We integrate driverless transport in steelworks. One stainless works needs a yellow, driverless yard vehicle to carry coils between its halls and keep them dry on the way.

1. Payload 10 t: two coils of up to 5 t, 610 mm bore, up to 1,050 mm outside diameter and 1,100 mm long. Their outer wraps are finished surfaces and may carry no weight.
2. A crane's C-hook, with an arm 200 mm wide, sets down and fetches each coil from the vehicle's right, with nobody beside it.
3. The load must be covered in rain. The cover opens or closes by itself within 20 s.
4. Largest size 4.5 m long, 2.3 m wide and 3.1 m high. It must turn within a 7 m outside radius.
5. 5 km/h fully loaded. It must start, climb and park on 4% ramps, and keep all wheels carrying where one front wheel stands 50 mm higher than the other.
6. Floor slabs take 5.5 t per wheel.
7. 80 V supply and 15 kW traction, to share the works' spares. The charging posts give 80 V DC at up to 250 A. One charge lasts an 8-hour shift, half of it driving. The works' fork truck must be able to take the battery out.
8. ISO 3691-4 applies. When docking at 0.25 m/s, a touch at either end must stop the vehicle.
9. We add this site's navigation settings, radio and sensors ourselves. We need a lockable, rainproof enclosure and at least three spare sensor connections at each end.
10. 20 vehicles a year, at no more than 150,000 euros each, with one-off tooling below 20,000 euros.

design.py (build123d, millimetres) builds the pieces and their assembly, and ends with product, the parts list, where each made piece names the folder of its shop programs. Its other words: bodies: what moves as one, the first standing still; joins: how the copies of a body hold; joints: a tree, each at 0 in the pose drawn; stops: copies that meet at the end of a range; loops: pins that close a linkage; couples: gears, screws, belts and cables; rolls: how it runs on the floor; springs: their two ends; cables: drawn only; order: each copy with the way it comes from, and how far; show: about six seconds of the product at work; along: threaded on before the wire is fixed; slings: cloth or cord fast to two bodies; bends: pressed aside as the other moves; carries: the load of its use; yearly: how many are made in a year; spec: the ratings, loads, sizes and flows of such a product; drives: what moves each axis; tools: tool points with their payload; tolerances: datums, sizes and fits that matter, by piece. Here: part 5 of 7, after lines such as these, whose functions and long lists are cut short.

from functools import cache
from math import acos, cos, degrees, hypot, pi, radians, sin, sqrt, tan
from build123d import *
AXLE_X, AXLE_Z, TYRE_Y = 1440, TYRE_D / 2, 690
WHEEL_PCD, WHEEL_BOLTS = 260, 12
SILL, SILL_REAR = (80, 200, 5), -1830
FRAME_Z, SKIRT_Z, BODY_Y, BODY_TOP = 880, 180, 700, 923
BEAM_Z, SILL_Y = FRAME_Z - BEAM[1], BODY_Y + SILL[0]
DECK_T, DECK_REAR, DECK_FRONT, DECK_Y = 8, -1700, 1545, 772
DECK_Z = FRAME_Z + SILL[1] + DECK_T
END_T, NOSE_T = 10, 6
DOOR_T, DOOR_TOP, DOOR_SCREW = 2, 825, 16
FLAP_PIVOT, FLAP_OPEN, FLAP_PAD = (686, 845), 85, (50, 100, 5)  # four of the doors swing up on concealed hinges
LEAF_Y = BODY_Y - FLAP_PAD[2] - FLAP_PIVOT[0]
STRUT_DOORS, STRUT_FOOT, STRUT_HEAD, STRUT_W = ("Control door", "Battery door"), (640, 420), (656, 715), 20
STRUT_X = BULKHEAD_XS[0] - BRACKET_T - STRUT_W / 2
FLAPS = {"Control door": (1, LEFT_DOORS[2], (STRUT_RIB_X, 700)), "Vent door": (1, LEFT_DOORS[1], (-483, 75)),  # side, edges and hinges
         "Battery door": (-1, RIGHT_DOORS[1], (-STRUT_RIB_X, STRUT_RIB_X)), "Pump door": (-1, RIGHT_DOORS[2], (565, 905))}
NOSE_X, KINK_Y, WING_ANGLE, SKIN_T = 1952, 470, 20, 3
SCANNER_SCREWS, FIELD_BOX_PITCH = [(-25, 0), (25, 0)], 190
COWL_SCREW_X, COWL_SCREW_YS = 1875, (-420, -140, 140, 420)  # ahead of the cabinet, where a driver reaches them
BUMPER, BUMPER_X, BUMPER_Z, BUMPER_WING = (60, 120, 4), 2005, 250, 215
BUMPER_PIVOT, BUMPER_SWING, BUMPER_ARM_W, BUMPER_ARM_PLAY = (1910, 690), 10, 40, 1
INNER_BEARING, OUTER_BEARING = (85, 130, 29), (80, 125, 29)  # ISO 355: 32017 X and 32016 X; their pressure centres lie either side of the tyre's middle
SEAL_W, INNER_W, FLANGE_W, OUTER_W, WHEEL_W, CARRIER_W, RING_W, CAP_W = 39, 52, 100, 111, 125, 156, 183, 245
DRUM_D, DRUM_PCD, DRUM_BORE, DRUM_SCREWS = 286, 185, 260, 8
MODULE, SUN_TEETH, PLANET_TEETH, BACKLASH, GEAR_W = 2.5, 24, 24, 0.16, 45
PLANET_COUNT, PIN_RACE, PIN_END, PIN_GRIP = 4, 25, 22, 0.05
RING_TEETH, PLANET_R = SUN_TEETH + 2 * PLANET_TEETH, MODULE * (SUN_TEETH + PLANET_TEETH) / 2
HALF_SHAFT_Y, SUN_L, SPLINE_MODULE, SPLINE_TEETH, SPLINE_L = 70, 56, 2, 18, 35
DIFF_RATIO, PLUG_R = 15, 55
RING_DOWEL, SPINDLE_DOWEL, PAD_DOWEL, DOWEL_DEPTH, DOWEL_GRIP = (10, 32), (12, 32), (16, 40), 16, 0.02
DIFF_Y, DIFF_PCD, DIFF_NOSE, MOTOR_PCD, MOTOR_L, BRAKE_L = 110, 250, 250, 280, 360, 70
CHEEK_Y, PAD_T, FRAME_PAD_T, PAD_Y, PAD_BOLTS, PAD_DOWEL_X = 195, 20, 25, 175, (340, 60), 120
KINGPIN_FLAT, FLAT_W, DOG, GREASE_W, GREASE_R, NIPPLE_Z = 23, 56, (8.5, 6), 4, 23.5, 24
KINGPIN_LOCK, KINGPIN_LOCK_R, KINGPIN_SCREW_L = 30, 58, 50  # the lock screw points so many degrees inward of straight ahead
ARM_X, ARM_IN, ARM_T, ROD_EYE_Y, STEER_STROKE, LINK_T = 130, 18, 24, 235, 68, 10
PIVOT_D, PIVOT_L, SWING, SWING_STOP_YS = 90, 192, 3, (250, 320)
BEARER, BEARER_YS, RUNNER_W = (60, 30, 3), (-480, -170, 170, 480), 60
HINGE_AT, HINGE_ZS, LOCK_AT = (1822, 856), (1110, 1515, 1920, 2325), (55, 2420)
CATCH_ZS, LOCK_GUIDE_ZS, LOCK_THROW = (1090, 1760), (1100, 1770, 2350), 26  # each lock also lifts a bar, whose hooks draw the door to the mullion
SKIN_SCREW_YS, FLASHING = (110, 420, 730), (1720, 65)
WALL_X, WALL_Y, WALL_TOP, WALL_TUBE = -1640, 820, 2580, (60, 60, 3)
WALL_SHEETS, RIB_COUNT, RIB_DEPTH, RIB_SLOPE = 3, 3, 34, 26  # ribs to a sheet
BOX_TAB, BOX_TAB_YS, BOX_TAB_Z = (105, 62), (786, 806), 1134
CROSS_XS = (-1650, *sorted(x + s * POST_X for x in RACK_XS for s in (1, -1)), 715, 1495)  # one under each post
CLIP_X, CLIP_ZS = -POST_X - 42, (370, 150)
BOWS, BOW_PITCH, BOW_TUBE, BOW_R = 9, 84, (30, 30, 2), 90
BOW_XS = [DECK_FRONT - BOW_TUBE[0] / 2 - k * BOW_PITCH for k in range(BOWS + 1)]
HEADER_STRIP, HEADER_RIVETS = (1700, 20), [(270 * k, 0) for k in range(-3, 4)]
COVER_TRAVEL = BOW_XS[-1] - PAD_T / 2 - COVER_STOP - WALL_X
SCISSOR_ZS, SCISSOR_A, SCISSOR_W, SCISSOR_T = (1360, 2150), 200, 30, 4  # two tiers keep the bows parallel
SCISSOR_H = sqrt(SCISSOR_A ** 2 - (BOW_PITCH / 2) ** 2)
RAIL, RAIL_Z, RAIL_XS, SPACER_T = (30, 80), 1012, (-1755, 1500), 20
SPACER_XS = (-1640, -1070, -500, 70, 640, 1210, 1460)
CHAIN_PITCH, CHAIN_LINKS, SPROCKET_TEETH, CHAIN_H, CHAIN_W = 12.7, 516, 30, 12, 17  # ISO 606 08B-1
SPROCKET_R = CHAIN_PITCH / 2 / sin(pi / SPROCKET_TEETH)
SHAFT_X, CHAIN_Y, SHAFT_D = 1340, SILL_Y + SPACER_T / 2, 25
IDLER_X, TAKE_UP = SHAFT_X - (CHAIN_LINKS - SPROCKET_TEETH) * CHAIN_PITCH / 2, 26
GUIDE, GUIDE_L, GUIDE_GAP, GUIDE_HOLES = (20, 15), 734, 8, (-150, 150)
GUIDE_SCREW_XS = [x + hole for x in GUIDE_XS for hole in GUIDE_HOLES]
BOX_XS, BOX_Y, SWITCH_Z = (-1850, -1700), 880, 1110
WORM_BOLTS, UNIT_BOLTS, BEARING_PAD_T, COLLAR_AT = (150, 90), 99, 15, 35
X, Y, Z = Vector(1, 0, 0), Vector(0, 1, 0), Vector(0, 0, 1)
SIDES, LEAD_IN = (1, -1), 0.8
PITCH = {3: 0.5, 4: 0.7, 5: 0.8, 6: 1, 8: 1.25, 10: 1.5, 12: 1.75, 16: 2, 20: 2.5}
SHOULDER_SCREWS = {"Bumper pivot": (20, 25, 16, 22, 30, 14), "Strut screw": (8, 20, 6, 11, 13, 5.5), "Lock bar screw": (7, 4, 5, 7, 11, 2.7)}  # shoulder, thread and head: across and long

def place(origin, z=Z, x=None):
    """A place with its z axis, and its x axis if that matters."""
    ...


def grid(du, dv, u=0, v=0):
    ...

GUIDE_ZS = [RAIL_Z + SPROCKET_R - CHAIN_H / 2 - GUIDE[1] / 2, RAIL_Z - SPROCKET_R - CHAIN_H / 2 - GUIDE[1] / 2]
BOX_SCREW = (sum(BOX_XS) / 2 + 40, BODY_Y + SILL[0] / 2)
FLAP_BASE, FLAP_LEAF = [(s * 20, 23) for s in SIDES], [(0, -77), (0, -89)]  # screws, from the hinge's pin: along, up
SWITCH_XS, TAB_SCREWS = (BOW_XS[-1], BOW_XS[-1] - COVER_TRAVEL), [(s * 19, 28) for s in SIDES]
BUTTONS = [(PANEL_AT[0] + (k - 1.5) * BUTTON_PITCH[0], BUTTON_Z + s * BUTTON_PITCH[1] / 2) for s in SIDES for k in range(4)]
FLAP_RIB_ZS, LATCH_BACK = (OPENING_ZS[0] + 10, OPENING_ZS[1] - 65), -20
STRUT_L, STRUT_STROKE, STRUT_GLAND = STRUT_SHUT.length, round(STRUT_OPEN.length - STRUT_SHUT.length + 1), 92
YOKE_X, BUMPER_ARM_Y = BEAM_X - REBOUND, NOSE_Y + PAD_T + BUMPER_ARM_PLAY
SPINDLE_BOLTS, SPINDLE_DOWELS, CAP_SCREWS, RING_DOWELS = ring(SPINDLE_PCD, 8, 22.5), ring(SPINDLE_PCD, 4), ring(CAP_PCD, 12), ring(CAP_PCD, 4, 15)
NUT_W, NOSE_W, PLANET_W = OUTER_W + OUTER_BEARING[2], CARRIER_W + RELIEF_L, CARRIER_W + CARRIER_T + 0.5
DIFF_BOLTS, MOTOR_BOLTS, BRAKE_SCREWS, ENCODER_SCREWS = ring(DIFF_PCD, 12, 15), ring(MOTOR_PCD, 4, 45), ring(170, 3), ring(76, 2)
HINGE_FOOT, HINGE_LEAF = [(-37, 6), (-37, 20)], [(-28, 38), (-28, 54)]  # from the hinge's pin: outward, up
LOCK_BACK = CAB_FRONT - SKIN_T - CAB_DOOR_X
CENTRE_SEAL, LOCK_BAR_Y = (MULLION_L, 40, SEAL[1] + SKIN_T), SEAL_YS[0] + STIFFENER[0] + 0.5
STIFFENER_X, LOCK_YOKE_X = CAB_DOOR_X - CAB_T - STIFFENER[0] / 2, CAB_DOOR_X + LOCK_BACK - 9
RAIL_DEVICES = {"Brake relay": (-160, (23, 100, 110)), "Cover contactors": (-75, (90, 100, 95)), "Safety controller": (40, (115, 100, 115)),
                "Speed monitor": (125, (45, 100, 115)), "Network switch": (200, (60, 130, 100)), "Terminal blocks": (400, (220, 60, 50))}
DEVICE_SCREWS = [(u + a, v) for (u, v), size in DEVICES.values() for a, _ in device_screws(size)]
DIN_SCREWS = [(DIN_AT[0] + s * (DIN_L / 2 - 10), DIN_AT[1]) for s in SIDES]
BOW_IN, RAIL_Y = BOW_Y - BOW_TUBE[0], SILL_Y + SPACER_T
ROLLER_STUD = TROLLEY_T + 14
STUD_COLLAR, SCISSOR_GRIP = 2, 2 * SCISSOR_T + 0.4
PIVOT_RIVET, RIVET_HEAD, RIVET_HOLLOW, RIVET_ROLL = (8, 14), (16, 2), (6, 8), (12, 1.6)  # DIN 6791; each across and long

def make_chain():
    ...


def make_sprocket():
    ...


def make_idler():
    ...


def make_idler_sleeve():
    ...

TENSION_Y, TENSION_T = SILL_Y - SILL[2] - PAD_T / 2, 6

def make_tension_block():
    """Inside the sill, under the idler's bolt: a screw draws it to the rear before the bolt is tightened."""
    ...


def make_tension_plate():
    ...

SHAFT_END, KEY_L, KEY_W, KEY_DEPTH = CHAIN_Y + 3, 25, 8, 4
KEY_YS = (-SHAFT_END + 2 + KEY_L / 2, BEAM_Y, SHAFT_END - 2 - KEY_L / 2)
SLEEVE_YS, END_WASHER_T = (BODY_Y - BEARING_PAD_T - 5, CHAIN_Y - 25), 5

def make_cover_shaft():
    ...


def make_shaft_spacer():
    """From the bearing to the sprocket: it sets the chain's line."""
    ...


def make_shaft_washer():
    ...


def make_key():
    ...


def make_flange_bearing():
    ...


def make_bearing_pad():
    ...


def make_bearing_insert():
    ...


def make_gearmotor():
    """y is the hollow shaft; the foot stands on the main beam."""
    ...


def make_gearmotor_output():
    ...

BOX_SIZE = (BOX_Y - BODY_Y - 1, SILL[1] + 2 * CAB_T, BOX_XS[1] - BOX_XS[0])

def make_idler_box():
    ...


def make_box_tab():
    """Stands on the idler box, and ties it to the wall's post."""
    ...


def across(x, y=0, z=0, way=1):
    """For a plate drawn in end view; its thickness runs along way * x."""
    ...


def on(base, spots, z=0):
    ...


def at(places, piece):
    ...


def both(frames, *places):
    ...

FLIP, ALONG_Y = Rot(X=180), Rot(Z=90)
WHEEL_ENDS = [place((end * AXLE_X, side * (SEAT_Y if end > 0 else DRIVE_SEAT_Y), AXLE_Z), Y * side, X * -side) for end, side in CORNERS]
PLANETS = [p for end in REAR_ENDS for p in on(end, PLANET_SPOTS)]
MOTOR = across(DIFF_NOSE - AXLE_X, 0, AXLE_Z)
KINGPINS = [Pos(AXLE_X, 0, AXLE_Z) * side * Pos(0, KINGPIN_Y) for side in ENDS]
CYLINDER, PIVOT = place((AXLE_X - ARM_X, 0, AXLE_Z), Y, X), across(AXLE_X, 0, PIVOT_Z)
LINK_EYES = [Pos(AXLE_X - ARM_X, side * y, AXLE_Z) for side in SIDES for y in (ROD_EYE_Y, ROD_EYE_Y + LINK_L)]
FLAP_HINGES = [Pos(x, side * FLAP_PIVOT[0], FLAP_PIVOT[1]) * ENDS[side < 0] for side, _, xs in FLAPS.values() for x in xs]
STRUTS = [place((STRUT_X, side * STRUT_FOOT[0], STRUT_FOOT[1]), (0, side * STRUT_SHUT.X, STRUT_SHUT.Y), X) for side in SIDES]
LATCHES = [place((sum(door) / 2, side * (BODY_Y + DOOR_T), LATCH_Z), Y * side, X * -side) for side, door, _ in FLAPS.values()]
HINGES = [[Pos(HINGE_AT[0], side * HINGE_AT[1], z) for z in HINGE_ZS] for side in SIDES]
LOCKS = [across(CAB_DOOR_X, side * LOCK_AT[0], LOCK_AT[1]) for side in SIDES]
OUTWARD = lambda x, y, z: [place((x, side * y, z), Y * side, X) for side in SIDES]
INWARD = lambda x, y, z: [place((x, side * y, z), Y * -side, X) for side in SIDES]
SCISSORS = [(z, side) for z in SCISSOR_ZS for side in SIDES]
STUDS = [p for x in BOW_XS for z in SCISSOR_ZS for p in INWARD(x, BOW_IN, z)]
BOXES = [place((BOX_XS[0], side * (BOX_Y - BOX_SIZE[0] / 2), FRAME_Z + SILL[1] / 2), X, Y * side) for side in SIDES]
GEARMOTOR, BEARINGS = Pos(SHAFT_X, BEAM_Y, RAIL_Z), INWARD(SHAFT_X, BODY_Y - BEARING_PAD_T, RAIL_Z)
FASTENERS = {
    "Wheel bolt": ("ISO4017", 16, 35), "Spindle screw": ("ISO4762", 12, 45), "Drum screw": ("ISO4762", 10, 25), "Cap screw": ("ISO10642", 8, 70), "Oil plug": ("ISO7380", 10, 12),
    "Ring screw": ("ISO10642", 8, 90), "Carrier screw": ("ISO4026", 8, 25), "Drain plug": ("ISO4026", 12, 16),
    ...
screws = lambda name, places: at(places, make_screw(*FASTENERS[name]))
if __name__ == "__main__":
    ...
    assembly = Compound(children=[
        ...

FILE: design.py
        *screws("Guide screw", [OUTWARD(x, SILL_Y + GUIDE[0], z)[side] for side in (0, 1) for z in GUIDE_ZS for x in GUIDE_SCREW_XS]),  # Guide screw
        *at(OUTWARD((SHAFT_X + IDLER_X) / 2, CHAIN_Y, RAIL_Z), make_chain()),  # Chain
        *at([place((SHAFT_X, side * CHAIN_Y, RAIL_Z), Y * side, Z) for side in SIDES], make_sprocket()),  # Sprocket
        *at(OUTWARD(SHAFT_X, SLEEVE_YS[0], RAIL_Z), make_shaft_spacer()),  # Shaft spacer
        *at(OUTWARD(SHAFT_X, CHAIN_Y + 3.6, RAIL_Z), make_shaft_washer()),  # Shaft washer
        *screws("Shaft screw", OUTWARD(SHAFT_X, CHAIN_Y + 3.6 + END_WASHER_T, RAIL_Z)),  # Shaft screw
        *at(OUTWARD(IDLER_X, CHAIN_Y, RAIL_Z), make_idler()),  # Idler
        *at([place((IDLER_X, side * CHAIN_Y, RAIL_Z), Y * side, Z) for side in SIDES], make_idler_sleeve()),  # Idler sleeve
        *screws("Idler bolt", INWARD(IDLER_X, TENSION_Y - PAD_T / 2, RAIL_Z)),  # Idler bolt
        *at(OUTWARD(IDLER_X, TENSION_Y - PAD_T / 2, RAIL_Z), make_tension_block()),  # Tension block
        *at([place((SILL_REAR, side * TENSION_Y, RAIL_Z), -X, Y * side) for side in SIDES], make_tension_plate()),  # Tension plate
        *screws("Tension screw", [across(SILL_REAR - TENSION_T, side * TENSION_Y, RAIL_Z, -1) for side in SIDES]),  # Tension screw
        *at(BOXES, make_idler_box()),  # Idler box
        *at([across(BOX_XS[1] - SKIN_T * (side > 0), way=side) for side in SIDES], make_box_tab()),  # Box tab
        *screws("Box tab screw", [across(BOX_XS[1] - SKIN_T, side * y, BOX_TAB_Z, -1) for side in SIDES for y in BOX_TAB_YS]),  # Box tab screw
        *screws("Box screw", [Pos(BOX_SCREW[0], side * BOX_SCREW[1], FRAME_Z + SILL[1] / 2) * turn * Pos(0, 0, BOX_SIZE[1] / 2) for turn in (Location(), FLIP) for side in SIDES]),  # Box screw
        Pos(SHAFT_X, 0, RAIL_Z) * ALONG_Y * make_cover_shaft(),  # Cover shaft-1
        *at([Pos(SHAFT_X, y, RAIL_Z + SHAFT_D / 2 - KEY_DEPTH) * ALONG_Y for y in KEY_YS], make_key()),  # Key
        *at(INWARD(SHAFT_X, BODY_Y, RAIL_Z), make_bearing_pad()),  # Bearing pad
        *at(BEARINGS, make_flange_bearing()),  # Flange bearing
        *at([place(p.position, p.z_axis.direction, -Z) for p in BEARINGS], make_bearing_insert()),  # Bearing insert
        *screws("Collar screw", [Pos(SHAFT_X, side * (BODY_Y - BEARING_PAD_T - COLLAR_AT), RAIL_Z - 18.5) * FLIP for side in SIDES]),  # Collar screw
        *screws("Bearing screw", both(BEARINGS, *(Pos(s * UNIT_BOLTS / 2, 0, 16) for s in SIDES))),  # Bearing screw
        GEARMOTOR * make_gearmotor(),  # Cover gearmotor-1
        GEARMOTOR * place((0, 0, 0), Y, Z) * make_gearmotor_output(),  # Gearmotor output-1
        *screws("Gearmotor screw", on(GEARMOTOR, grid(*WORM_BOLTS), FRAME_Z - RAIL_Z + 10)),  # Gearmotor screw
    ])


# The product
def n(name, *numbers):
    """Copies by their numbers; a range stands for all in it."""
    return [f"{name}-{k}" for item in numbers or [1] for k in (item if isinstance(item, range) else [item])]


def every(name, count, lot=0):
    """The lot'th set of count copies."""
    return n(name, range(lot * count + 1, (lot + 1) * count + 1))


def lots(lot, counts):
    return [copy for name, count in counts.items() for copy in every(name, count, lot)]


def ones(lot, *names):
    return [f"{name}-{lot + 1}" for name in names]


def join(kind, these, those):
    """Each of these to each of those."""
    return [[a, b, kind] for a in these for b in those]


def pairs(kind, these, those):
    """These in turn, shared out evenly among those."""
    return [[a, those[k * len(those) // len(these)], kind] for k, a in enumerate(these)]


def put(copies, way=None, travel=100, **more):
    return {"put": copies, **({"from": list(way), "travel": travel} if way else {}), **more}


def group(name, steps, way, travel, **more):
    return [{"group": name, "steps": steps}, put(["@" + name], way, travel, **more)]


def made(material, finish, *names):
    return {name: {"folder": name.lower().replace(" ", "_"), "material": material, "finish": finish} for name in names}


def bought(what, finish, material, grams, **more):
    return {"bought": what, "finish": finish, "material": material, "grams": grams, **more}


def thread(d, a, b, male=False, pitch=None):
    return {"male": male, "d": d, "pitch": pitch or PITCH[d], "from": list(a), "to": list(b)}


def threads(d, spots, z0, z1):
    return [thread(d, (u, v, z0), (u, v, z1)) for u, v in spots]


YELLOW, BLACK, GREY, ZINC, BRIGHT = "#e9a005 paint", "black paint", "light grey paint", "zinc steel", "steel"
S355, S235, DC01, STEEL, ALUMINIUM = "structural steel S355", "mild steel S235", "steel DC01", "steel C45", "aluminium 6061-T6"
ROOF_THREAD, SWITCH_THREAD = [thread(16, (0, 0, 0), (0, 0, -10), True, 1)], [thread(18, (0, 0, -45), (0, 0, 15), True, 1)]
BUTTON_THREAD, LOCK = [thread(22, (0, 0, 0), (0, 0, -36), True, 1)], "quarter-turn cam lock 19 mm"
DIFFERENTIAL = "axle differential reducer 15:1, helical and bevel, 2500 N m"
TRACTION = "traction induction motor 80 V 15 kW, 90 N m rated, 220 N m peak, IP67, with winding sensor"
PARKING, CYLINDER_NAME = "spring-applied brake 24 V 60 W, 150 N m, hand release", "double-rod hydraulic steering cylinder 70/45 x 136, 16 MPa"
GEARMOTOR_NAME, LAMP = "DC gear motor 24 V 250 W with worm stage, 24 rpm, 60 N m, self-locking, with encoder", "three-chamber LED vehicle lamp 24 V 6 W"
IDLER, BEARING_UNIT = "idler sprocket 08B-1, 30 teeth, with ball bearing and tapped hub", "flange bearing unit FYTB 25 TF"
SCANNER, WHEEL, DRIVE_WHEEL = "outdoor safety laser scanner 24 V 7 W", "solid industrial wheel 250-15, 4700 kg at 6 km/h", "solid industrial wheel 355/50-15, 6000 kg at 6 km/h"
FLAP_HINGE, LATCH = "concealed gooseneck torque hinge, adjustable to 20 N m", "flush quarter-turn latch in a stainless dish"
SOCKET = "recessed DC charging socket 80 V 250 A with pilot and CAN contacts and a spring lid"
GAS_SPRING = "gas spring 8/18, 350 N, 130 stroke, with bushed eyes"

pieces = {
    **made(S355, YELLOW, "Right main beam", "Left main beam", "Cross member", "Front cross member", "Rear cross member", "Left sill", "Right sill", "Plinth", "Ledge bar", "Deck", "Rack nut plate", "End plate", "Frame pad", "Hanger",
           "Battery runner", "Rail spacer", "Bumper sleeve", "Wall post", "Wall rail", "Wall foot", "Wall gusset", "Rack base", "Rack sleeper", "Rack lug", "Rack post", "Rack arm", "Arm cap", "Rack tie",
           "Rack brace", "Post plate", "Post rib", "Rack knee", "Arm cheek", "Guide post", "Guide plate", "Bumper bar", "Bumper wing", "Bumper yoke", "Chain lug", "Bearing pad", "Floor bar",
           "Swing stop", "Hanger tie", "End brace", "Park stop", "Tension plate", "Nose bar", "Cowl bracket", "Scanner post", "Corner tab", "Bumper lug", "Bumper arm", "Bumper rod", "Strut lug"),
    **made(S355, ZINC, "Tension block", "Shaft spacer", "Kingpin cap", "Lock bar", "Lock yoke"),
    **made(S235, YELLOW, "Bulkhead", "Bay floor", "Left side wall", "Right side wall", "Nose bracket", "Scanner plate", "Scanner shelf", "Scanner guard", "Bow", "Trolley", "Lead trolley",
           "Scissor stud", "Backplate boss", "Door stiffener", "Door post", "Centre post", "Flap rib", "Flap pad", "Sill bar"),
    **made(DC01, YELLOW, "Hatch", "Short door", "Pump door", "Battery door", "Socket door", "Vent door", "Control door", "Fascia", "Cowl", "Bumper cap", "Cabinet shell", "Cabinet floor", "Cabinet roof", "Mullion",
           "Left cabinet door", "Right cabinet door", "Roof duct", "Lidar box", "Antenna box", "Wall sheet", "Base cap", "Guide cap", "Header", "Idler box", "Switch tab", "Roof flashing", "Panel bezel", "Box tab"),
    **made(S355, BLACK, "Axle tube", "Inner flange", "Outer flange", "Axle cheek", "Axle pad", "Axle top plate", "Axle low plate", "Axle web", "Pivot tube", "Steering link"),
    **made(S235, BLACK, "Battery tray", "Tray bearer"), **made(STEEL, BLACK, "Knuckle", "Cover shaft"), **made("cast iron", BLACK, "Brake drum"), **made("ductile iron", YELLOW, "Hub"),
    **made(STEEL, YELLOW, "Hub cap", "Hub spacer"), **made("alloy steel 42CrMo4", YELLOW, "Ring gear"),
    **made("alloy steel 42CrMo4", BRIGHT, "Spindle", "Half shaft", "Planet carrier"), **made("case-hardening steel 16MnCr5", BRIGHT, "Planet", "Planet pin", "Kingpin"),
    **made("alloy steel 42CrMo4", ZINC, "Pivot pin", "Link pin"), **made(STEEL, ZINC, "Pivot washer"), **made("spring steel", "blackened steel", "Bumper spring"),
    **made("galvanised steel DX51D", ZINC, "Backplate"), **made("aluminium 6063-T6", YELLOW, "Cover rail"), **made("aluminium 5052-H32", "aluminium", "Scissor arm", "Scissor end", "Header strip"),
    **made("HDPE", "#1f7a45 plastic", "Chain guide"), **made("fabric", "#e3a008 fabric", "Side pleat", "Shoulder pleat", "Roof pleat"),
    **made("foam", "black rubber", "Door seal", "Side seal", "Centre seal"), **made("rubber EPDM", "black rubber", "Cover lip", "Corner lip", "Arm pad"), **made("FR4", "green plastic", "Interface board"),
    **{name: {"bought": f"{standard} M{d}x{length}"} for name, (standard, d, length) in FASTENERS.items()},
    "Link washer": {"bought": "ISO7089 M16"}, "Bumper washer": {"bought": "ISO7089 M16"}, "Link nut": {"bought": "ISO7040 M16"}, "Bumper nut": {"bought": "ISO7040 M16"},
    "Module nut": {"bought": "ISO7040 M8"}, "Tray nut": {"bought": "ISO7040 M10"}, "Roller nut": {"bought": "ISO7040 M10"}, "Lug nut": {"bought": "ISO10511 M4"},
    **{f"{name} nut": {"bought": f"CLINCH M{d}"} for name, d in (("Door", 4), ("Latch", 4), ("Ear", 4), ("Hinge", 5), ("Lamp", 5), ("Mullion", 5), ("Device", 5))},
    "Roof nut": bought("lock nut M16 x 1", "nickel", "brass C360", 8, threads=[thread(16, (0, 0, 0), (0, 0, 5), pitch=1)]), "Plug seal": bought("sealing ring DIN 7603 A 10 x 16", "copper", "copper", 1),
    "Bulkhead grommet": bought("edge grommet 120 for a 6 mm wall", "black rubber", "rubber EPDM", 20), "End grommet": bought("edge grommet 70 for a 16 mm wall", "black rubber", "rubber EPDM", 20),
    "Cable entry": bought("cable entry plate with 21 cable grips, IP65", "black plastic", "PA6", 230),
    "Switch nut": bought("lock nut M18 x 1", "nickel", "brass C360", 10, threads=[thread(18, (0, 0, 0), (0, 0, 5), pitch=1)]),
    "Sill grommet": bought("cable grommet 16 x 8 for a 5 mm wall", "black rubber", "rubber EPDM", 2), "Deck grommet": bought("cable grommet 16 x 8 for an 8 mm wall", "black rubber", "rubber EPDM", 3),
    "Remote control": bought("radio remote control 433 MHz for driving by hand, with stop and enabling switch", "#9c1838 plastic", "PA6-GF30", 1600),
    "Remote receiver": bought("radio remote receiver 433 MHz, 24 V 5 W, CAN, two-channel stop and enable outputs, PL d", "dark grey plastic", "PA6-GF30", 550),
    "Speed monitor": bought("safe speed and direction monitor for a sine-cosine encoder, 24 V 3 W, PL d, rail clip", "yellow plastic", "PC", 250),
    "Sill plug": bought("blanking grommet 60 for a 5 mm wall", "#e9a005 rubber", "rubber EPDM", 10), "Cable clip": bought("self-adhesive cable clip for 7 mm", "black plastic", "PA6", 2),
    **{name: bought(f"shoulder screw {standard} {size[0]} x {size[1]}, M{size[2]}", ZINC, "bolt steel 23MnB4", grams, threads=[thread(size[2], (0, 0, 0), (0, 0, -size[3]), True)])
       for (name, size), standard, grams in zip(SHOULDER_SCREWS.items(), ("ISO 7379", "ISO 7379", "DIN 923"), (165, 15, 4))},
    "Bumper bush": bought("wrapped plain bush 20 x 23 x 20", "bronze", "phosphor bronze", 17),
    "Bumper buffer": bought("rubber buffer 20 x 20 with M6 stud", "black rubber", "rubber NR", 15, threads=[thread(6, (0, 0, 0), (0, 0, -8), True)]),
    "Strut rod": bought(GAS_SPRING, "chrome", STEEL, 100), "Strut tube": bought(GAS_SPRING, BLACK, S235, 170),
    "Kingpin screw": bought(f"dog-point set screw ISO 4028 M12 x {KINGPIN_SCREW_L}", ZINC, "bolt steel 23MnB4", 36, threads=[thread(12, (0, 0, KINGPIN_SCREW_L - DOG[1]), (0, 0, 0), True)]),
    "Kingpin nut": {"bought": "ISO4035 M12"}, "Kingpin shim": bought("shim ring DIN 988 50 x 62 x 1", BRIGHT, "spring steel", 8),
    "Grease nipple": bought("grease nipple DIN 71412 A M6", ZINC, STEEL, 3, threads=[thread(6, (0, 0, 0), (0, 0, -5), True)]),
    "Thrust seal": bought("axial lip seal 68 x 83 x 14 for a seat of 70", "black rubber", "rubber NBR", 14), "Low bush": bought("self-lubricating bronze bush 50 D8 x 60 x 25", "bronze", "phosphor bronze", 190),
    "Scissor clip": {"bought": "DIN6799 8"}, "Scissor rivet": bought(f"semi-tubular rivet DIN 6791 {PIVOT_RIVET[0]} x {PIVOT_RIVET[1]}", ZINC, "cold-heading steel C10C", 7, set=True),
    "Encoder magnet": bought("NdFeB disc magnet 10 x 3, diametrically magnetised", "nickel", "NdFeB", 2),
    "Tyre": bought(WHEEL, "black rubber", "rubber NR", 72000), "Rim": bought(WHEEL, YELLOW, S355, 26000),
    "Drive tyre": bought(DRIVE_WHEEL, "black rubber", "rubber NR", 92000), "Drive rim": bought(DRIVE_WHEEL, YELLOW, S355, 32000),
    "Drum brake": bought("hydraulic drum brake 260 x 50, back plate with shoes and wheel cylinder", BLACK, S235, 6500),
    "Hub seal": bought("cassette shaft seal 100 x 130 x 12", "black rubber", "rubber NBR", 170),
    "Inner cone": bought("tapered roller bearing 32017 X", BRIGHT, "bearing steel 100Cr6", 900), "Inner cup": bought("tapered roller bearing 32017 X", BRIGHT, "bearing steel 100Cr6", 450),
    "Outer cone": bought("tapered roller bearing 32016 X", BRIGHT, "bearing steel 100Cr6", 860), "Outer cup": bought("tapered roller bearing 32016 X", BRIGHT, "bearing steel 100Cr6", 430),
    "Spindle nut": bought("shaft nut KM 16, M80 x 2, with a locking screw", BRIGHT, STEEL, 400, threads=[thread(OUTER_BEARING[0], (0, 0, 0), (0, 0, 15), pitch=2)]),
    **{f"{name} dowel": bought(f"hardened dowel pin ISO 8734 {d} x {length}", BRIGHT, "bearing steel 100Cr6", grams) for name, (d, length), grams in (("Ring", RING_DOWEL, 20), ("Spindle", SPINDLE_DOWEL, 28), ("Pad", PAD_DOWEL, 62))},
    "Needle bearing": bought("drawn cup needle bearing HK2538", BRIGHT, "bearing steel 100Cr6", 66),
    "Differential case": bought(DIFFERENTIAL, BLACK, "ductile iron", 68000, threads=[t for s in SIDES for t in threads(16, DIFF_BOLTS, s * DIFF_Y, s * (DIFF_Y - 30))] + [thread(12, (DIFF_NOSE, u, v), (DIFF_NOSE - 25, u, v)) for u, v in MOTOR_BOLTS]),
    "Differential output": bought(DIFFERENTIAL, BRIGHT, STEEL, 2000), "Differential input": bought(DIFFERENTIAL, BRIGHT, STEEL, 5200),
    "Traction stator": bought(TRACTION, GREY, ALUMINIUM, 62000, threads=threads(8, BRAKE_SCREWS, MOTOR_L, MOTOR_L - 16)), "Traction rotor": bought(TRACTION, BRIGHT, STEEL, 28000),
    "Parking brake": bought(PARKING, ZINC, STEEL, 11000, threads=threads(4, ENCODER_SCREWS, BRAKE_L, BRAKE_L - 10)), "Parking brake disc": bought(PARKING, "dark grey paint", STEEL, 1200),
    "Motor encoder": bought("hollow-shaft safety encoder 1024 lines, 24 V, PL d, with a sine-cosine and a separate incremental output", BLACK, ALUMINIUM, 250),
    "Axle bush": bought("self-lubricating flanged bronze bush 50 D8 x 60 x 27", "bronze", "phosphor bronze", 235), "Link bush": bought("wrapped plain bush 20 x 23 x 24", "bronze", "phosphor bronze", 20),
    "Thrust shaft washer": bought("thrust roller bearing 50 x 70 x 14", BRIGHT, "bearing steel 100Cr6", 80), "Thrust housing washer": bought("thrust roller bearing 50 x 70 x 14", BRIGHT, "bearing steel 100Cr6", 60),
    "Steering encoder": bought("absolute magnetic angle encoder, CAN, 24 V, IP67", BLACK, ALUMINIUM, 180),
    "Steering cylinder": bought(CYLINDER_NAME, BLACK, S355, 9500), "Steering rod": bought(CYLINDER_NAME, "chrome", STEEL, 6500),
    "Battery module": bought("LiFePO4 battery module 9.6 V 560 Ah, IP67, with cell protection, thermistor and terminal caps", "#2f9a48 plastic", ALUMINIUM, 52000),
    "Battery monitor": bought("battery management unit 80 V, CAN", BLACK, ALUMINIUM, 2500), "Power box": bought("power distribution unit 80 V 400 A with fuses, isolator, precharge, main contactor and two-pole charge contactor", GREY, ALUMINIUM, 14000),
    "Brake actuator": bought("electro-hydraulic brake actuator 24 V 300 W, 10 MPa, with its own driver, CAN, a two-channel demand input and a ready contact", "dark grey paint", ALUMINIUM, 8000),
    "Power pack": bought("hydraulic power pack 80 V 2.5 kW, 14 MPa, with relief valve, unloading valve and closed-centre proportional valve", "dark grey paint", ALUMINIUM, 28000),
    "Converter": bought("DC-DC converter 80 V to 24 V 1500 W", "aluminium", ALUMINIUM, 4500), "Buffer battery": bought("sealed lead battery 24 V 40 Ah with two fused outlets, 60 A and 25 A", "black plastic", "PP", 27000),
    "Traction inverter": bought("traction inverter 80 V 550 A with safe torque off", "aluminium", ALUMINIUM, 8500), "Pump inverter": bought("pump inverter 80 V 100 A with input fuse, CAN", "aluminium", ALUMINIUM, 3500),
    "Touch panel": bought("touch panel 7 inch 24 V 8 W", "light grey plastic", "ABS", 600), "Push button": bought("push button 22 mm 24 V", "dark grey plastic", "PA6", 30, threads=BUTTON_THREAD),
    "Button nut": bought("panel nut M22 x 1", "black plastic", "PA6", 2, threads=[thread(22, (0, 0, 0), (0, 0, 5), pitch=1)]),
    "Charging socket": bought(SOCKET, "black plastic", "PA6-GF30 V0", 1100), "Socket lid": bought(SOCKET, "black plastic", "PA6-GF30 V0", 45),
    "Flap base": bought(FLAP_HINGE, ZINC, S235, 160, threads=[thread(5, (u, 9, z), (u, 3, z)) for u, z in FLAP_BASE]), "Flap leaf": bought(FLAP_HINGE, ZINC, S235, 200, threads=[thread(5, (u, LEAF_Y, z), (u, LEAF_Y - 6, z)) for u, z in FLAP_LEAF]),
    "Latch dish": bought(LATCH, "stainless steel", "stainless steel 304", 230), "Latch cam": bought(LATCH, "stainless steel", "stainless steel 304", 50, threads=threads(4, [(0, 0)], LATCH_BACK - 4, LATCH_BACK + 8)),
    "Latch tongue": bought("cranked cam lock tongue 86 mm, 8 mm square", ZINC, S235, 55),
    "Status lamp": bought("panel LED 8 mm 24 V 0.5 W", "dark grey plastic", "PC", 6, threads=[thread(8, (0, 0, 0), (0, 0, -22), True, 1)]),
    "Status nut": bought("panel nut M8 x 1", "nickel", "brass C360", 4, threads=[thread(8, (0, 0, 0), (0, 0, 5), pitch=1)]), "Cabinet grommet": bought("cable grommet 16 x 8 for a 2 mm wall", "black rubber", "rubber EPDM", 2),
    "Lamp body": bought(LAMP, "black plastic", "PC", 200), "Amber lens": bought(LAMP, "#ff8a1e plastic", "PC", 30), "Red lens": bought(LAMP, "#e01820 plastic", "PC", 60), "White lens": bought(LAMP, "white plastic", "PC", 30),

    "Stop button": bought("emergency stop button 22 mm, two channels", "#b01820 plastic", "PA6", 45, threads=BUTTON_THREAD),
    "Radar": bought("short-range radar sensor 24 V 4 W", "black plastic", "PBT-GF30", 180), "Camera": bought("Ethernet docking camera, PoE, 3 W", "black plastic", "PBT-GF30", 80),
    "Scanner": bought(SCANNER, YELLOW, ALUMINIUM, 1300, threads=threads(5, SCANNER_SCREWS, 0, 10)), "Scanner window": bought(SCANNER, "black plastic", "PC", 100),
    "Field box": bought("field distributor 24 V with CAN inputs, two trunk and sixteen M12 sockets, IP67", "black plastic", "PA6-GF30", 600), "Bumper switch": bought("inductive safety sensor M18, 5 mm range, two channels, 24 V", "nickel", "brass C360", 60, threads=SWITCH_THREAD),
    "Left hinge base": bought("concealed cabinet hinge, left", ZINC, "zinc", 70), "Left hinge leaf": bought("concealed cabinet hinge, left", ZINC, "zinc", 70, threads=[thread(5, (11, y, z), (5, y, z)) for y, z in HINGE_LEAF]),
    "Right hinge base": bought("concealed cabinet hinge, right", ZINC, "zinc", 70), "Right hinge leaf": bought("concealed cabinet hinge, right", ZINC, "zinc", 70, threads=[thread(5, (11, -y, z), (5, -y, z)) for y, z in HINGE_LEAF]),
    "Lock barrel": bought(LOCK, "chrome", "zinc", 50, threads=[thread(19, (0, 0, 0), (0, 0, -33), True, 1)]), "Lock cam": bought(LOCK, "chrome", "zinc", 28, threads=threads(4, [(0, 0)], LOCK_BACK - 4, LOCK_BACK + 5)),
    "Lock nut": bought("panel nut M19 x 1", ZINC, S235, 10, threads=[thread(19, (0, 0, 0), (0, 0, 5), pitch=1)]), "Lock tongue": bought("cam lock tongue 42 mm, 8 mm square", ZINC, S235, 38),
    "Navigation computer": bought("fanless navigation computer 24 V 60 W", "dark grey paint", ALUMINIUM, 3800), "Satellite receiver": bought("dual-antenna RTK receiver with inertial unit 24 V 5 W", "blue paint", ALUMINIUM, 700),
    "Radio router": bought("5G and WLAN router 24 V 10 W", BLACK, ALUMINIUM, 600), "Vehicle controller": bought("mobile machine controller 24 V 10 W, four CAN ports, two 3 A valve outputs", "aluminium", ALUMINIUM, 1300),
    "Cover motor driver": bought("reversing four-quadrant DC motor driver 24 V 30 A with CAN, encoder and enable inputs and current limit", BLACK, ALUMINIUM, 600), "Mounting rail": bought("mounting rail EN 60715 35 x 7.5", ZINC, DC01, 200),
    "Safety controller": bought("safety controller 24 V 6 W, rail clip", "yellow plastic", "PC", 600), "Network switch": bought("Ethernet switch, eight ports, four with PoE, 24 V 12 W, rail clip", "dark grey plastic", "PC", 500),
    "Terminal blocks": bought("fused terminal blocks 24 V 60 A, rail clip", "grey plastic", "PA6 V0", 600),
    "Cover contactors": bought("two DC contactors in series, 24 V 32 A, with mirror contacts, rail clip", "light grey plastic", "PA6 V0", 900), "Brake relay": bought("two-channel safety relay 24 V 6 A, rail clip", "yellow plastic", "PC", 200),
    "Board spacer": bought("hexagon spacer M3 x 10, male and female", "brass", "brass C360", 2, threads=[thread(3, (0, 0, 0), (0, 0, -6), True), thread(3, (0, 0, 10), (0, 0, 3))]),
    "Lidar": bought("spinning lidar 24 V 12 W", "black plastic", ALUMINIUM, 850, threads=ROOF_THREAD), "Satellite antenna": bought("survey GNSS antenna", "white plastic", "ASA", 400, threads=ROOF_THREAD),
    "Radio antenna": bought("5G dome antenna", "white plastic", "ASA", 120, threads=ROOF_THREAD), "Aerial": bought("stub aerial 433 MHz", "black plastic", "ASA", 40, threads=ROOF_THREAD),
    "End switch": bought("inductive proximity switch M18, 8 mm range, 24 V", "nickel", "brass C360", 60, threads=SWITCH_THREAD), "Coil sensor": bought("laser distance sensor 24 V 1 W, 2 m", "dark grey plastic", "PBT-GF30", 150),
    "Track roller": bought("stud track roller 40 x 14, M10, stainless, on a sealed ball race, 4 kN", BRIGHT, "stainless steel 420", 150, threads=[thread(10, (0, 0, 0), (0, 0, -ROLLER_STUD), True)]),
    "Cover stop": bought("rubber buffer 20 x 20 with M6 stud", "black rubber", "rubber NR", 15, threads=[thread(6, (0, 0, 0), (0, 0, -8), True)]), "Chain attachment": bought("attachment link 08B-1 K1 with one bent tab", "blackened steel", STEEL, 2),
    "Chain": bought(f"roller chain 08B-1, {CHAIN_LINKS} links", "blackened steel", STEEL, 4600), "Sprocket": bought("sprocket 08B-1, 30 teeth, bored 25 with keyway", ZINC, STEEL, 750),
    "Idler": bought(IDLER, ZINC, STEEL, 500), "Idler sleeve": bought(IDLER, BRIGHT, STEEL, 290, threads=threads(16, [(0, 0)], -SPACER_T / 2, 7)),
    "Shaft washer": bought("countersunk shaft end washer 36 x 5 for M8", ZINC, STEEL, 35), "Header rivet": {"bought": f"RIVET 5x{SKIN_T + DOOR_T}"},
    "Safety edge": bought("self-adhesive safety contact edge 45 mm with sealing lips, 8.2 kilohm", "grey rubber", "rubber EPDM", 750),
    "Key": bought("parallel key DIN 6885 A 8 x 7 x 25", BRIGHT, STEEL, 10),
    "Flange bearing": bought(BEARING_UNIT, "blue paint", "cast iron", 420), "Bearing insert": bought(BEARING_UNIT, BRIGHT, "bearing steel 100Cr6", 300, threads=[thread(6, (18.5, 0, COLLAR_AT), (12.5, 0, COLLAR_AT))]),
    "Cover gearmotor": bought(GEARMOTOR_NAME, "blue paint", ALUMINIUM, 7500), "Gearmotor output": bought(GEARMOTOR_NAME, BRIGHT, STEEL, 700)}
pieces["Spindle"]["threads"] = [thread(OUTER_BEARING[0], (0, 0, NUT_W), (0, 0, CARRIER_W), True, 2)]
pieces["End plate"]["threads"] = [thread(18, (0, BUMPER_Z, 0), (0, BUMPER_Z, END_T), pitch=1)]
pieces["Wall gusset"]["threads"] = [thread(18, *((SWITCH_XS[1] - WALL_X, SWITCH_Z - DECK_Z, z) for z in (0, DECK_T)), pitch=1)]
pieces["Switch tab"]["threads"] = [thread(18, *((0, y, SWITCH_Z - DECK_Z) for y in (0, SKIN_T)), pitch=1)]

HANDS = ("left", "right")
WHEELS = [f"{end} {hand} wheel" for end in ("front", "rear") for hand in HANDS]
WHEEL_SET = {"Wheel bolt": WHEEL_BOLTS, "Hub": 1, "Brake drum": 1, "Drum screw": DRUM_SCREWS, "Hub seal": 1, "Inner cup": 1, "Outer cup": 1, "Hub cap": 1, "Drain plug": 1, "Oil plug": 1, "Plug seal": 1}
SPINDLE_SET = {"Spindle": 1, "Drum brake": 1, "Spindle screw": 8, "Inner cone": 1, "Outer cone": 1, "Spindle nut": 1}
HUB_RINGS = every("Hub spacer", 2) + every("Ring gear", 2)
TYRES, RIMS = every("Tyre", 2) + every("Drive tyre", 2), every("Rim", 2) + every("Drive rim", 2)
cap_screws = lambda k: every(("Cap screw", "Ring screw")[k // 2], len(CAP_SCREWS), k % 2)
rear_dowels = lambda name, k: every(name, 4, k - 2) * (k > 1)
latch_body = lambda door: door.lower().replace("door", "latch")
strut_body = lambda door, half: door.lower().replace("door", f"strut {half}")
bow_body = lambda k: "frame" if k == 0 else f"bow {k}"
SETS = range(len(SCISSORS))
set_name = lambda row: f"{('lower', 'upper')[row // 2]} {HANDS[row % 2]} scissor"
arm_body = lambda k, row, layer: f"{set_name(row)} {k}{'ab'[layer]}"
arm_number = lambda k, row, layer: 2 * (len(SETS) * k + row) + layer + 1
arm_copy = lambda k, row, layer: f"Scissor arm-{arm_number(k - 1, row, layer)}" if 0 < k < BOWS else f"Scissor end-{arm_number(k > 0, row, layer)}"
ARMS = [(k, row, layer) for k in range(BOWS + 1) for row in SETS for layer in (0, 1)]
rollers = lambda name, k: n(name, range(2 * k - 1, 2 * (k + (k == BOWS)) + 1))
trolleys = lambda k: every("Lead trolley", 2) if k == BOWS else every("Trolley", 2, k - 1)
pleat_set = lambda k: lots(k, {"Side pleat": 2, "Shoulder pleat": 2, "Roof pleat": 1})

bodies = {
    "frame": [],
    "axle": ones(0, "Axle top plate", "Axle low plate", "Pivot tube", "Steering cylinder") + lots(0, {"Axle web": 2, "Axle bush": 4, "Cylinder screw": 4, "Thrust housing washer": 2, "Steering encoder": 2, "Sensor screw": 4})
            + lots(0, {"Low bush": 2, "Kingpin cap": 2, "Kingpin cap screw": 8, "Kingpin shim": 2, "Thrust seal": 2}),
    "steering rod": n("Steering rod") + n("Link bush", 1, 3),
    **{f"{hand} link": lots(k, {"Steering link": 2, "Link pin": 2, "Link washer": 2, "Link nut": 2}) for k, hand in enumerate(HANDS)},
    **{f"{hand} knuckle": ones(k, "Knuckle", "Kingpin", "Kingpin screw", "Kingpin nut", "Grease nipple", "Thrust shaft washer", "Encoder magnet") + n("Link bush", 2 * k + 2) + lots(k, SPINDLE_SET) for k, hand in enumerate(HANDS)},
    **{wheel: lots(k, WHEEL_SET) + [TYRES[k], RIMS[k], HUB_RINGS[k]] + cap_screws(k) + rear_dowels("Ring dowel", k) for k, wheel in enumerate(WHEELS)},
    **{f"{hand} half shaft": ones(k, "Half shaft", "Differential output") for k, hand in enumerate(HANDS)},
    **{f"planet {k + 1}": ones(k, "Planet", "Needle bearing") for k in range(len(PLANETS))},
    "rotor": ones(0, "Traction rotor", "Differential input", "Parking brake disc"),
    **{f"{end} bumper": ones(k, "Bumper bar", "Bumper yoke") + lots(k, {f"Bumper {name}": 2 for name in ("wing", "cap", "rod", "sleeve", "arm", "bush", "buffer", "washer", "nut")}) for k, end in enumerate(("front", "rear"))},
    **{f"{hand} door": n(f"{hand.title()} cabinet door") + lots(k, {"Door stiffener": 2, "Skin screw": 2 * len(SKIN_SCREW_YS), "Centre post": 1, "Lock bar screw": len(LOCK_GUIDE_ZS)})
       + every(f"{hand.title()} hinge leaf", len(HINGE_ZS)) + every("Hinge screw", 2 * len(HINGE_ZS), 2 + k) + ones(k, "Door post", "Lock barrel", "Lock nut") for k, hand in enumerate(HANDS)},
    **{f"{hand} lock": ones(k, "Lock cam", "Lock tongue", "Tongue screw") for k, hand in enumerate(HANDS)},
    **{f"{hand} lock bar": ones(k, "Lock bar", "Lock yoke") for k, hand in enumerate(HANDS)},
    **{strut_body(door, half): ones(k, f"Strut {half}") for k, door in enumerate(STRUT_DOORS) for half in ("rod", "tube")},
    **{door.lower(): n(door) + lots(k, {"Flap rib": 2, "Flap pad": 2, "Flap leaf": 2, "Flap leaf screw": 4, "Latch dish": 1, "Latch screw": 4, "Latch nut": 4}) for k, door in enumerate(FLAPS)},
    **{latch_body(door): ones(k, "Latch cam", "Latch tongue") + ones(2 + k, "Tongue screw") for k, door in enumerate(FLAPS)},
    "cover shaft": ones(0, "Cover shaft", "Gearmotor output") + lots(0, {"Key": 3, "Sprocket": 2, "Bearing insert": 2, "Collar screw": 2, "Shaft spacer": 2, "Shaft washer": 2, "Shaft screw": 2}),
    **{f"{hand} idler": ones(k, "Idler") for k, hand in enumerate(HANDS)},
    **{bow_body(k): lots(k, {"Bow": 1, "Scissor stud": len(SETS), "Scissor clip": len(SETS)}) + trolleys(k) + rollers("Track roller", k) + rollers("Roller nut", k) + pleat_set(k - 1) for k in range(1, BOWS + 1)},
    **{arm_body(k, row, layer): [arm_copy(k, row, layer)] + n("Scissor rivet", arm_number(k, row, layer)) * (k < BOWS) for k, row, layer in ARMS}}
bodies[bow_body(BOWS)] += ones(0, "Header", "Header strip", "Cover lip") + lots(0, {"Header rivet": len(HEADER_RIVETS), "Corner lip": 2, "Safety edge": 2, "Chain lug": 2, "Chain attachment": 2, "Lug screw": 2, "Lug nut": 2, "Cover stop": 4})
bodies["control door"] += ones(0, "Touch panel", "Panel bezel") + lots(0, {"Panel screw": 4, "Door nut": 4, "Push button": len(BUTTONS), "Button nut": len(BUTTONS)}) + ones(1, "Strut lug", "Strut screw")
bodies["battery door"] += ones(3, "Strut lug", "Strut screw")

BEAMS, SILLS, SIDE_WALLS = ones(0, "Left main beam", "Right main beam"), ones(0, "Left sill", "Right sill"), ones(0, "Left side wall", "Right side wall")
CROSSES = every("Cross member", len(CROSS_XS) - 2) + ones(0, "Front cross member", "Rear cross member")
# Welds are MAG fillets; thin sheet is stitched, but the cabinet and its roof boxes are welded tight, corners too.
# The pleats are lapped and sewn into one tarpaulin, its seams are sealed with hot air, and it is bonded to the bows.
# The faces between knuckle or axle flange, spindle, hub, ring and cap are sealed with flange sealant.
joins = [
    *join("weld", CROSSES, BEAMS + SILLS), *join("weld", n("Plinth") + every("Ledge bar", 2) + every("End plate", 2), BEAMS), *join("weld", n("Deck"), SILLS + CROSSES), *join("weld", n("Deck"), every("Rack nut plate", 8)),
    *[j for k in range(4) for j in join("weld", every("Bulkhead", 2, k), [BEAMS[k % 2], SIDE_WALLS[k % 2], f"Bay floor-{k + 1}"])],
    *join("weld", n("Battery runner", 1), n("Bulkhead", 1, 3)), *join("weld", n("Battery runner", 2), n("Bulkhead", 5, 7)), *pairs("weld", SIDE_WALLS, SILLS),
    *pairs("weld", every("Nose bracket", 2), every("End plate", 2)), *pairs("weld", every("Bumper lug", 4), every("End plate", 2)), *pairs("weld", every("Frame pad", 2), BEAMS), *join("weld", every("Hanger", 2), BEAMS),
    *pairs("weld", every("Rail spacer", 2 * len(SPACER_XS)), SILLS), *pairs("weld", every("Bearing pad", 2), SILLS), *pairs("weld", every("Tension plate", 2), SILLS),
    *join("weld", every("Hanger tie", 2), every("Hanger", 2)), *pairs("weld", n("Swing stop", 1, 3, 2, 4), BEAMS),
    *pairs("weld", every("End brace", 4), every("End plate", 2)), *pairs("weld", n("End brace", 1, 4, 2, 3), BEAMS), *pairs("press", every("Bumper bush", 4), every("Bumper arm", 4)),
    *pairs("weld", every("Nose bar", 2), every("End plate", 2)), *join("weld", every("Nose bar", 2), SIDE_WALLS), *pairs("weld", n("Corner tab", 1, 4, 2, 3), SIDE_WALLS),
    *pairs("weld", every("Cowl bracket", 2 * len(COWL_SCREW_YS)), every("Nose bar", 2)), *pairs("weld", every("Scanner post", 2), every("Nose bar", 2)),
    *pairs("weld", every("Strut lug", 4), ["Bulkhead-1", "Flap rib-1", "Bulkhead-3", "Flap rib-6"]), ["Panel bezel-1", "Control door-1", "weld"], *pairs("weld", every("Box tab", 2), every("Idler box", 2)),
    *[j for name in ("Hub seal", "Inner cup", "Outer cup") for j in pairs("press", every(name, 4), every("Hub", 4))],
    *pairs("press", every("Ring dowel", 8), n("Hub", 3, 4)), *pairs("press", every("Spindle dowel", 8), every("Outer flange", 2)), *pairs("press", every("Pad dowel", 2), every("Frame pad", 2)),
    *pairs("press", every("Planet pin", len(PLANETS)), every("Planet carrier", 2)), *pairs("press", every("Needle bearing", len(PLANETS)), every("Planet", len(PLANETS))),
    *[j for name in ("Inner flange", "Outer flange", "Axle cheek") for j in pairs("weld", every(name, 2), every("Axle tube", 2))], *pairs("weld", every("Axle pad", 2), every("Axle cheek", 2)),
    *join("weld", every("Axle web", 2), ones(0, "Axle top plate", "Axle low plate")), ["Pivot tube-1", "Axle top plate-1", "weld"],
    *join("press", n("Axle bush", 1, 2), n("Pivot tube")), *join("press", n("Axle bush", 3, 4), n("Axle top plate")), *join("press", every("Low bush", 2), n("Axle low plate")),
    *pairs("press", every("Thrust seal", 2), every("Thrust housing washer", 2)),
    *join("press", n("Link bush", 1, 3), n("Steering rod")), *pairs("press", n("Link bush", 2, 4), every("Knuckle", 2)), *pairs("glue", every("Encoder magnet", 2), every("Kingpin", 2)),
    *pairs("weld", every("Scanner shelf", 2), every("Scanner plate", 2)), *pairs("weld", every("Scanner guard", 4), every("Scanner plate", 2)),
    *[j for name in ("wing", "rod", "sleeve", "arm") for j in pairs("weld", every(f"Bumper {name}", 4), every("Bumper bar", 2))], *pairs("weld", every("Bumper cap", 4), every("Bumper wing", 4)),
    *join("weld", ones(0, "Cabinet floor", "Cabinet roof"), n("Cabinet shell")), *join("weld", every("Backplate boss", 4) + n("Bow") + every("Wall sheet", WALL_SHEETS, 1), n("Cabinet shell")),
    *pairs("weld", every("Door stiffener", 4), every("Centre post", 2)), ["Centre post-3", "Mullion-1", "weld"], *pairs("weld", every("Lock yoke", 2), every("Lock bar", 2)),
    *join("weld", every("Floor bar", 4), n("Cabinet floor")), *join("press", every("Mullion nut", 2), n("Mullion")), *join("press", every("Device nut", len(DEVICE_SCREWS + DIN_SCREWS)), n("Backplate")),
    *pairs("press", every("Door nut", 8), ones(0, "Control door", "Socket door")), *[j for nuts in (every("Lamp nut", 8), every("Ear nut", 8), every("Ear nut", 4, 2)) for j in pairs("press", nuts, every("Fascia", 2))],
    *join("press", every("Hinge nut", 4 * len(HINGE_ZS)), n("Cabinet shell")), ["Remote control-1", "Cowl-2", "rests"],
    *[j for others in (ones(0, *FLAPS), every("Flap rib", 2 * len(FLAPS))) for j in pairs("weld", every("Flap pad", 2 * len(FLAPS)), others)],
    *pairs("weld", every("Flap rib", 2 * len(FLAPS)), ones(0, *FLAPS)), *pairs("press", every("Latch nut", 4 * len(FLAPS)), ones(0, *FLAPS)),
    *join("weld", every("Tray bearer", len(BEARER_YS)), n("Battery tray")), *join("weld", n("Roof flashing"), ones(0, "Cabinet roof", "Bow")),
    ["Roof duct-1", "Cabinet roof-1", "weld"], *join("weld", n("Lidar box") + every("Antenna box", 2), n("Roof duct")),
    *pairs("weld", every("Door post", 2), ones(0, "Left cabinet door", "Right cabinet door")), *join("glue", every("Side seal", 2), n("Cabinet shell")),
    *pairs("glue", every("Door seal", 2), ones(0, "Cabinet floor", "Cabinet roof")), ["Centre seal-1", "Mullion-1", "glue"], *join("glue", every("Door seal", 2), every("Side seal", 2) + n("Centre seal")),
    *join("clamp", ones(0, *RAIL_DEVICES), n("Mounting rail")),
    *join("weld", every("Wall post", 2) + every("Wall sheet", WALL_SHEETS), every("Wall rail", 2)), ["Wall foot-1", "Wall rail-2", "weld"], *pairs("weld", every("Wall gusset", 2), every("Wall post", 2)),
    *[j for k in range(2) for j in join("weld", every("Rack sleeper", 4, k), every("Rack base", 2, k)) + join("weld", lots(k, {"Rack post": 2, "Rack brace": 2, "Post plate": 2}), n("Rack base", 2 * k + 1)) + join("weld", ones(k, "Rack tie"), n("Arm cheek", 4 * k + 2, 4 * k + 3))],
    *[j for k in range(4) for j in join("weld", every("Rack lug", 2, k), every("Rack sleeper", 2, k)) + join("weld", every("Rack knee", 2, k) + ones(k, "Rack post"), n("Rack sleeper", 2 * k + 1))],
    *pairs("weld", every("Rack brace", 4), n("Arm cheek", 1, 4, 5, 8)), *pairs("glue", every("Arm pad", 4), every("Rack arm", 4)), *pairs("glue", every("Cable clip", 2 * len(CLIP_ZS)), n("Post plate", 2, 4)),
    *[j for name, count, other in (("Base cap", 8, "Rack base"), ("Rack arm", 4, "Rack post"), ("Arm cheek", 8, "Rack post"), ("Arm cheek", 8, "Rack arm"), ("Post plate", 4, "Rack post"), ("Rack knee", 8, "Rack post"), ("Post rib", 4, "Post plate"),
                                   ("Arm cap", 8, "Rack arm"), ("Guide post", 4, "Rack arm"), ("Guide cap", 4, "Guide post"), ("Guide plate", 4, "Guide post")) for j in pairs("weld", every(name, count), every(other, 4))],
    *[j for k in range(1, BOWS + 1) for j in join("weld", trolleys(k), n("Bow", k + 1))], *pairs("weld", every("Scissor stud", len(STUDS)), every("Bow", BOWS + 1)),
    ["Header-1", f"Bow-{BOWS + 1}", "weld"], *join("glue", n("Cover lip") + every("Corner lip", 2), n("Header")), *join("glue", every("Safety edge", 2), n("Bow", BOWS + 1)), *pairs("weld", every("Chain lug", 2), trolleys(BOWS)),
    *[j for k in range(BOWS) for j in join("glue", pleat_set(k), n("Bow", k + 1, k + 2))],
    *pairs("sew", every("Shoulder pleat", 2 * BOWS), every("Roof pleat", BOWS)), *pairs("sew", every("Side pleat", 2 * BOWS), every("Shoulder pleat", 2 * BOWS)),
    *[j for k in range(1, BOWS) for j in pairs("sew", pleat_set(k), pleat_set(k - 1))], *join("weld", every("Park stop", 2), n("Deck"))]


def hinge(name, on_body, moves, where, axis, span=None, **more):
    return {"name": name, "type": "hinge", "on": on_body, "moves": moves, "at": list(where), "axis": list(axis), **({"range": span} if span else {}), **more}


def slide(name, on_body, moves, where, axis, span, **more):
    return {**hinge(name, on_body, moves, where, axis, span, **more), "type": "slide"}


SHAFT_TURN = degrees(COVER_TRAVEL / SPROCKET_R)
SCISSOR_TURN = degrees(acos(BOW_PITCH / 2 / SCISSOR_A) - acos((BOW_PITCH + COVER_TRAVEL / BOWS) / 2 / SCISSOR_A))
joints = [
    hinge("axle swing", "frame", "axle", PIVOT.position, X, [-SWING, SWING], holds_by="load"),
    slide("steering", "axle", "steering rod", CYLINDER.position, Y, [-STEER_STROKE, STEER_STROKE]),
    *[hinge(f"{hand} kingpin", "axle", f"{hand} knuckle", KINGPINS[k].position, Z, [-36, 36]) for k, hand in enumerate(HANDS)],
    *[hinge(f"{hand} link", "steering rod", f"{hand} link", LINK_EYES[2 * k].position, Z, [-25, 25]) for k, hand in enumerate(HANDS)],
    *[hinge(wheel, f"{HANDS[k]} knuckle" if k < 2 else "frame", wheel, (WHEEL_ENDS[k] * Pos(0, 0, OUTER_W)).position, Y) for k, wheel in enumerate(WHEELS)],
    *[hinge(f"{hand} half shaft", "frame", f"{hand} half shaft", (-AXLE_X, side * (HALF_SHAFT_Y + 15), AXLE_Z), Y) for hand, side in zip(HANDS, SIDES)],
    *[hinge(f"planet {k + 1}", "frame", f"planet {k + 1}", (p * Pos(0, 0, PLANET_W + GEAR_W / 2)).position, Y) for k, p in enumerate(PLANETS)],
    hinge("rotor", "frame", "rotor", MOTOR.position, X),
    *[hinge(f"{end} bumper", "frame", f"{end} bumper", (way * BUMPER_PIVOT[0], BUMPER_ARM_Y + PAD_T / 2, BUMPER_PIVOT[1]), Y * way, [0, BUMPER_SWING]) for end, way in zip(("front", "rear"), SIDES)],
    *[hinge(f"{hand} door", "frame", f"{hand} door", HINGES[k][1].position, Z * SIDES[k], [0, 110], after={f"{hand} lock": 90}) for k, hand in enumerate(HANDS)],
    *[hinge(f"{hand} lock", f"{hand} door", f"{hand} lock", LOCKS[k].position, X * -SIDES[k], [0, 90], holds_by=ones(k, "Lock cam", "Lock barrel")) for k, hand in enumerate(HANDS)],
    *[slide(f"{hand} lock bar", f"{hand} door", f"{hand} lock bar", (STIFFENER_X, side * LOCK_BAR_Y, LOCK_GUIDE_ZS[1]), -Z, [0, LOCK_THROW]) for hand, side in zip(HANDS, SIDES)],
    *[hinge(door.lower(), "frame", door.lower(), FLAP_HINGES[2 * k].position, X * FLAPS[door][0], [0, FLAP_OPEN], after={latch_body(door): 90}, holds_by=ones(2 * k, "Flap leaf", "Flap base")) for k, door in enumerate(FLAPS)],
    *[hinge(latch_body(door), door.lower(), latch_body(door), LATCHES[k].position, Y, [0, 90], holds_by=ones(k, "Latch cam", "Latch dish")) for k, door in enumerate(FLAPS)],
    *[hinge(strut_body(door, "rod"), "frame", strut_body(door, "rod"), STRUTS[k].position, X * -SIDES[k], [0, 25]) for k, door in enumerate(STRUT_DOORS)],
    *[slide(strut_body(door, "tube"), strut_body(door, "rod"), strut_body(door, "tube"), (STRUTS[k] * Pos(0, 0, STRUT_GLAND)).position, STRUTS[k].z_axis.direction, [-4, STRUT_STROKE]) for k, door in enumerate(STRUT_DOORS)],
    hinge("cover shaft", "frame", "cover shaft", GEARMOTOR.position, -Y, [0, SHAFT_TURN]),
    *[hinge(f"{hand} idler", "frame", f"{hand} idler", (IDLER_X, side * CHAIN_Y, RAIL_Z), -Y) for hand, side in zip(HANDS, SIDES)],
    slide("cover", "frame", bow_body(BOWS), (BOW_XS[BOWS], CHAIN_Y, RAIL_Z), -X, [0, COVER_TRAVEL]),
    *[slide(bow_body(k), "frame", bow_body(k), (BOW_XS[k], CHAIN_Y, RAIL_Z), -X, [0, COVER_TRAVEL * k / BOWS]) for k in range(1, BOWS)],
    *[hinge(arm_body(k, row, layer), bow_body(k), arm_body(k, row, layer), STUDS[len(SETS) * k + row].position, Y * -SIDES[layer], [0, SCISSOR_TURN]) for k, row, layer in ARMS]]

loops = [*[{"between": [f"{hand} link", f"{hand} knuckle"], "at": list(LINK_EYES[2 * k + 1].position), "axis": list(Z)} for k, hand in enumerate(HANDS)],
         *[{"between": [strut_body(door, "tube"), door.lower()], "at": [STRUT_X, side * STRUT_HEAD[0], STRUT_HEAD[1]], "axis": list(X)} for door, side in zip(STRUT_DOORS, SIDES)],
         *[{"between": [f"{hand} lock bar", f"{hand} lock"], "type": "slot", "along": list(Y), "at": [LOCK_YOKE_X - SKIN_T / 2, side * LOCK_AT[0], LOCK_AT[1] + LOCK_THROW], "axis": list(X)} for hand, side in zip(HANDS, SIDES)],
         *[{"between": [arm_body(k, row, layer), arm_body(k + 1, row, 1 - layer)], "axis": list(Y),
            "at": [BOW_XS[k] - BOW_PITCH / 2, SCISSORS[row][1] * (BOW_IN - STUD_COLLAR - SCISSOR_T), SCISSORS[row][0] + SIDES[layer] * SCISSOR_H]} for k, row, layer in ARMS if k < BOWS]]

couples = [
    *[{"follows": f"planet {k}", "drive": WHEELS[2], "ratio": RING_TEETH / PLANET_TEETH, "between": [f"Planet-{k}", "Ring gear-1"]} for k in range(1, PLANET_COUNT + 1)],
    {"follows": "left half shaft", "drive": "planet 1", "ratio": -PLANET_TEETH / SUN_TEETH, "between": ["Half shaft-1", "Planet-1"]},
    {"follows": "rotor", "drive": "left half shaft", "ratio": DIFF_RATIO, "between": ["Differential input-1", "Differential output-1"], "unit": True},
    {"follows": "right half shaft", "drive": "rotor", "ratio": 1 / DIFF_RATIO, "between": ["Differential output-2", "Differential input-1"], "unit": True},  # in a curve the differential lets the two sides differ
    *[{"follows": f"planet {k}", "drive": "right half shaft", "ratio": -SUN_TEETH / PLANET_TEETH, "between": [f"Planet-{k}", "Half shaft-2"]} for k in range(PLANET_COUNT + 1, len(PLANETS) + 1)],
    {"follows": WHEELS[3], "drive": f"planet {PLANET_COUNT + 1}", "ratio": PLANET_TEETH / RING_TEETH, "between": ["Ring gear-2", f"Planet-{PLANET_COUNT + 1}"]},
    {"follows": "cover", "drive": "cover shaft", "ratio": radians(SPROCKET_R), "between": ["Chain attachment-1", "Sprocket-1"], "belt": "Chain-1"},  # both chains pull, and travel with their tabs
    *[{"follows": f"{hand} idler", "drive": "cover shaft", "between": [f"Idler-{k + 1}", f"Sprocket-{k + 1}"], "belt": f"Chain-{k + 1}"} for k, hand in enumerate(HANDS)]]

drives = [
    # 45:1 in all; the inverter holds the motor to 165 N m. The torques are the whole axle's, and each rear wheel gets half
    {"joint": WHEELS[2], "by": ones(0, "Traction stator", "Traction rotor"), "rated": 3700, "peak": 6800, "speed": 252, "brake": True},
    {"joint": "steering", "by": ones(0, "Steering cylinder", "Steering rod"), "rated": 30000, "peak": 31500, "speed": 35, "brake": True},
    # Up to 990 N at 150 mm/s, and about 100 N move the cover. It runs only while both scanners' fields are clear; at 150 N a leg, or when a safety edge is touched, it stops and backs off.
    {"joint": "cover shaft", "by": ones(0, "Cover gearmotor", "Gearmotor output"), "rated": 60, "peak": 95, "speed": 144, "brake": True}]


def cable(d, *points, finish="black rubber"):
    """A run through corners, each rounded; a corner that isn't on the frame is (body, corner)."""
    spots = [(p[0], Vector(p[1])) if isinstance(p, tuple) and isinstance(p[0], str) else ("frame", Vector(p)) for p in points]
    through = []
    for k, ((body_a, a), (body_b, b)) in enumerate(zip(spots, spots[1:])):
        way, first, last = (b - a).normalized(), k == 0, k == len(spots) - 2
        bend = min(4 * d, (b - a).length * (0.48 if not first and not last else 0.9))
        through += [[body, [round(v, 1) for v in p], [round(v, 3) for v in way]] for body, p in ((body_a, a + way * bend * (not first)), (body_b, b - way * bend * (not last)))]
    return {"d": d, "finish": finish, "through": through}
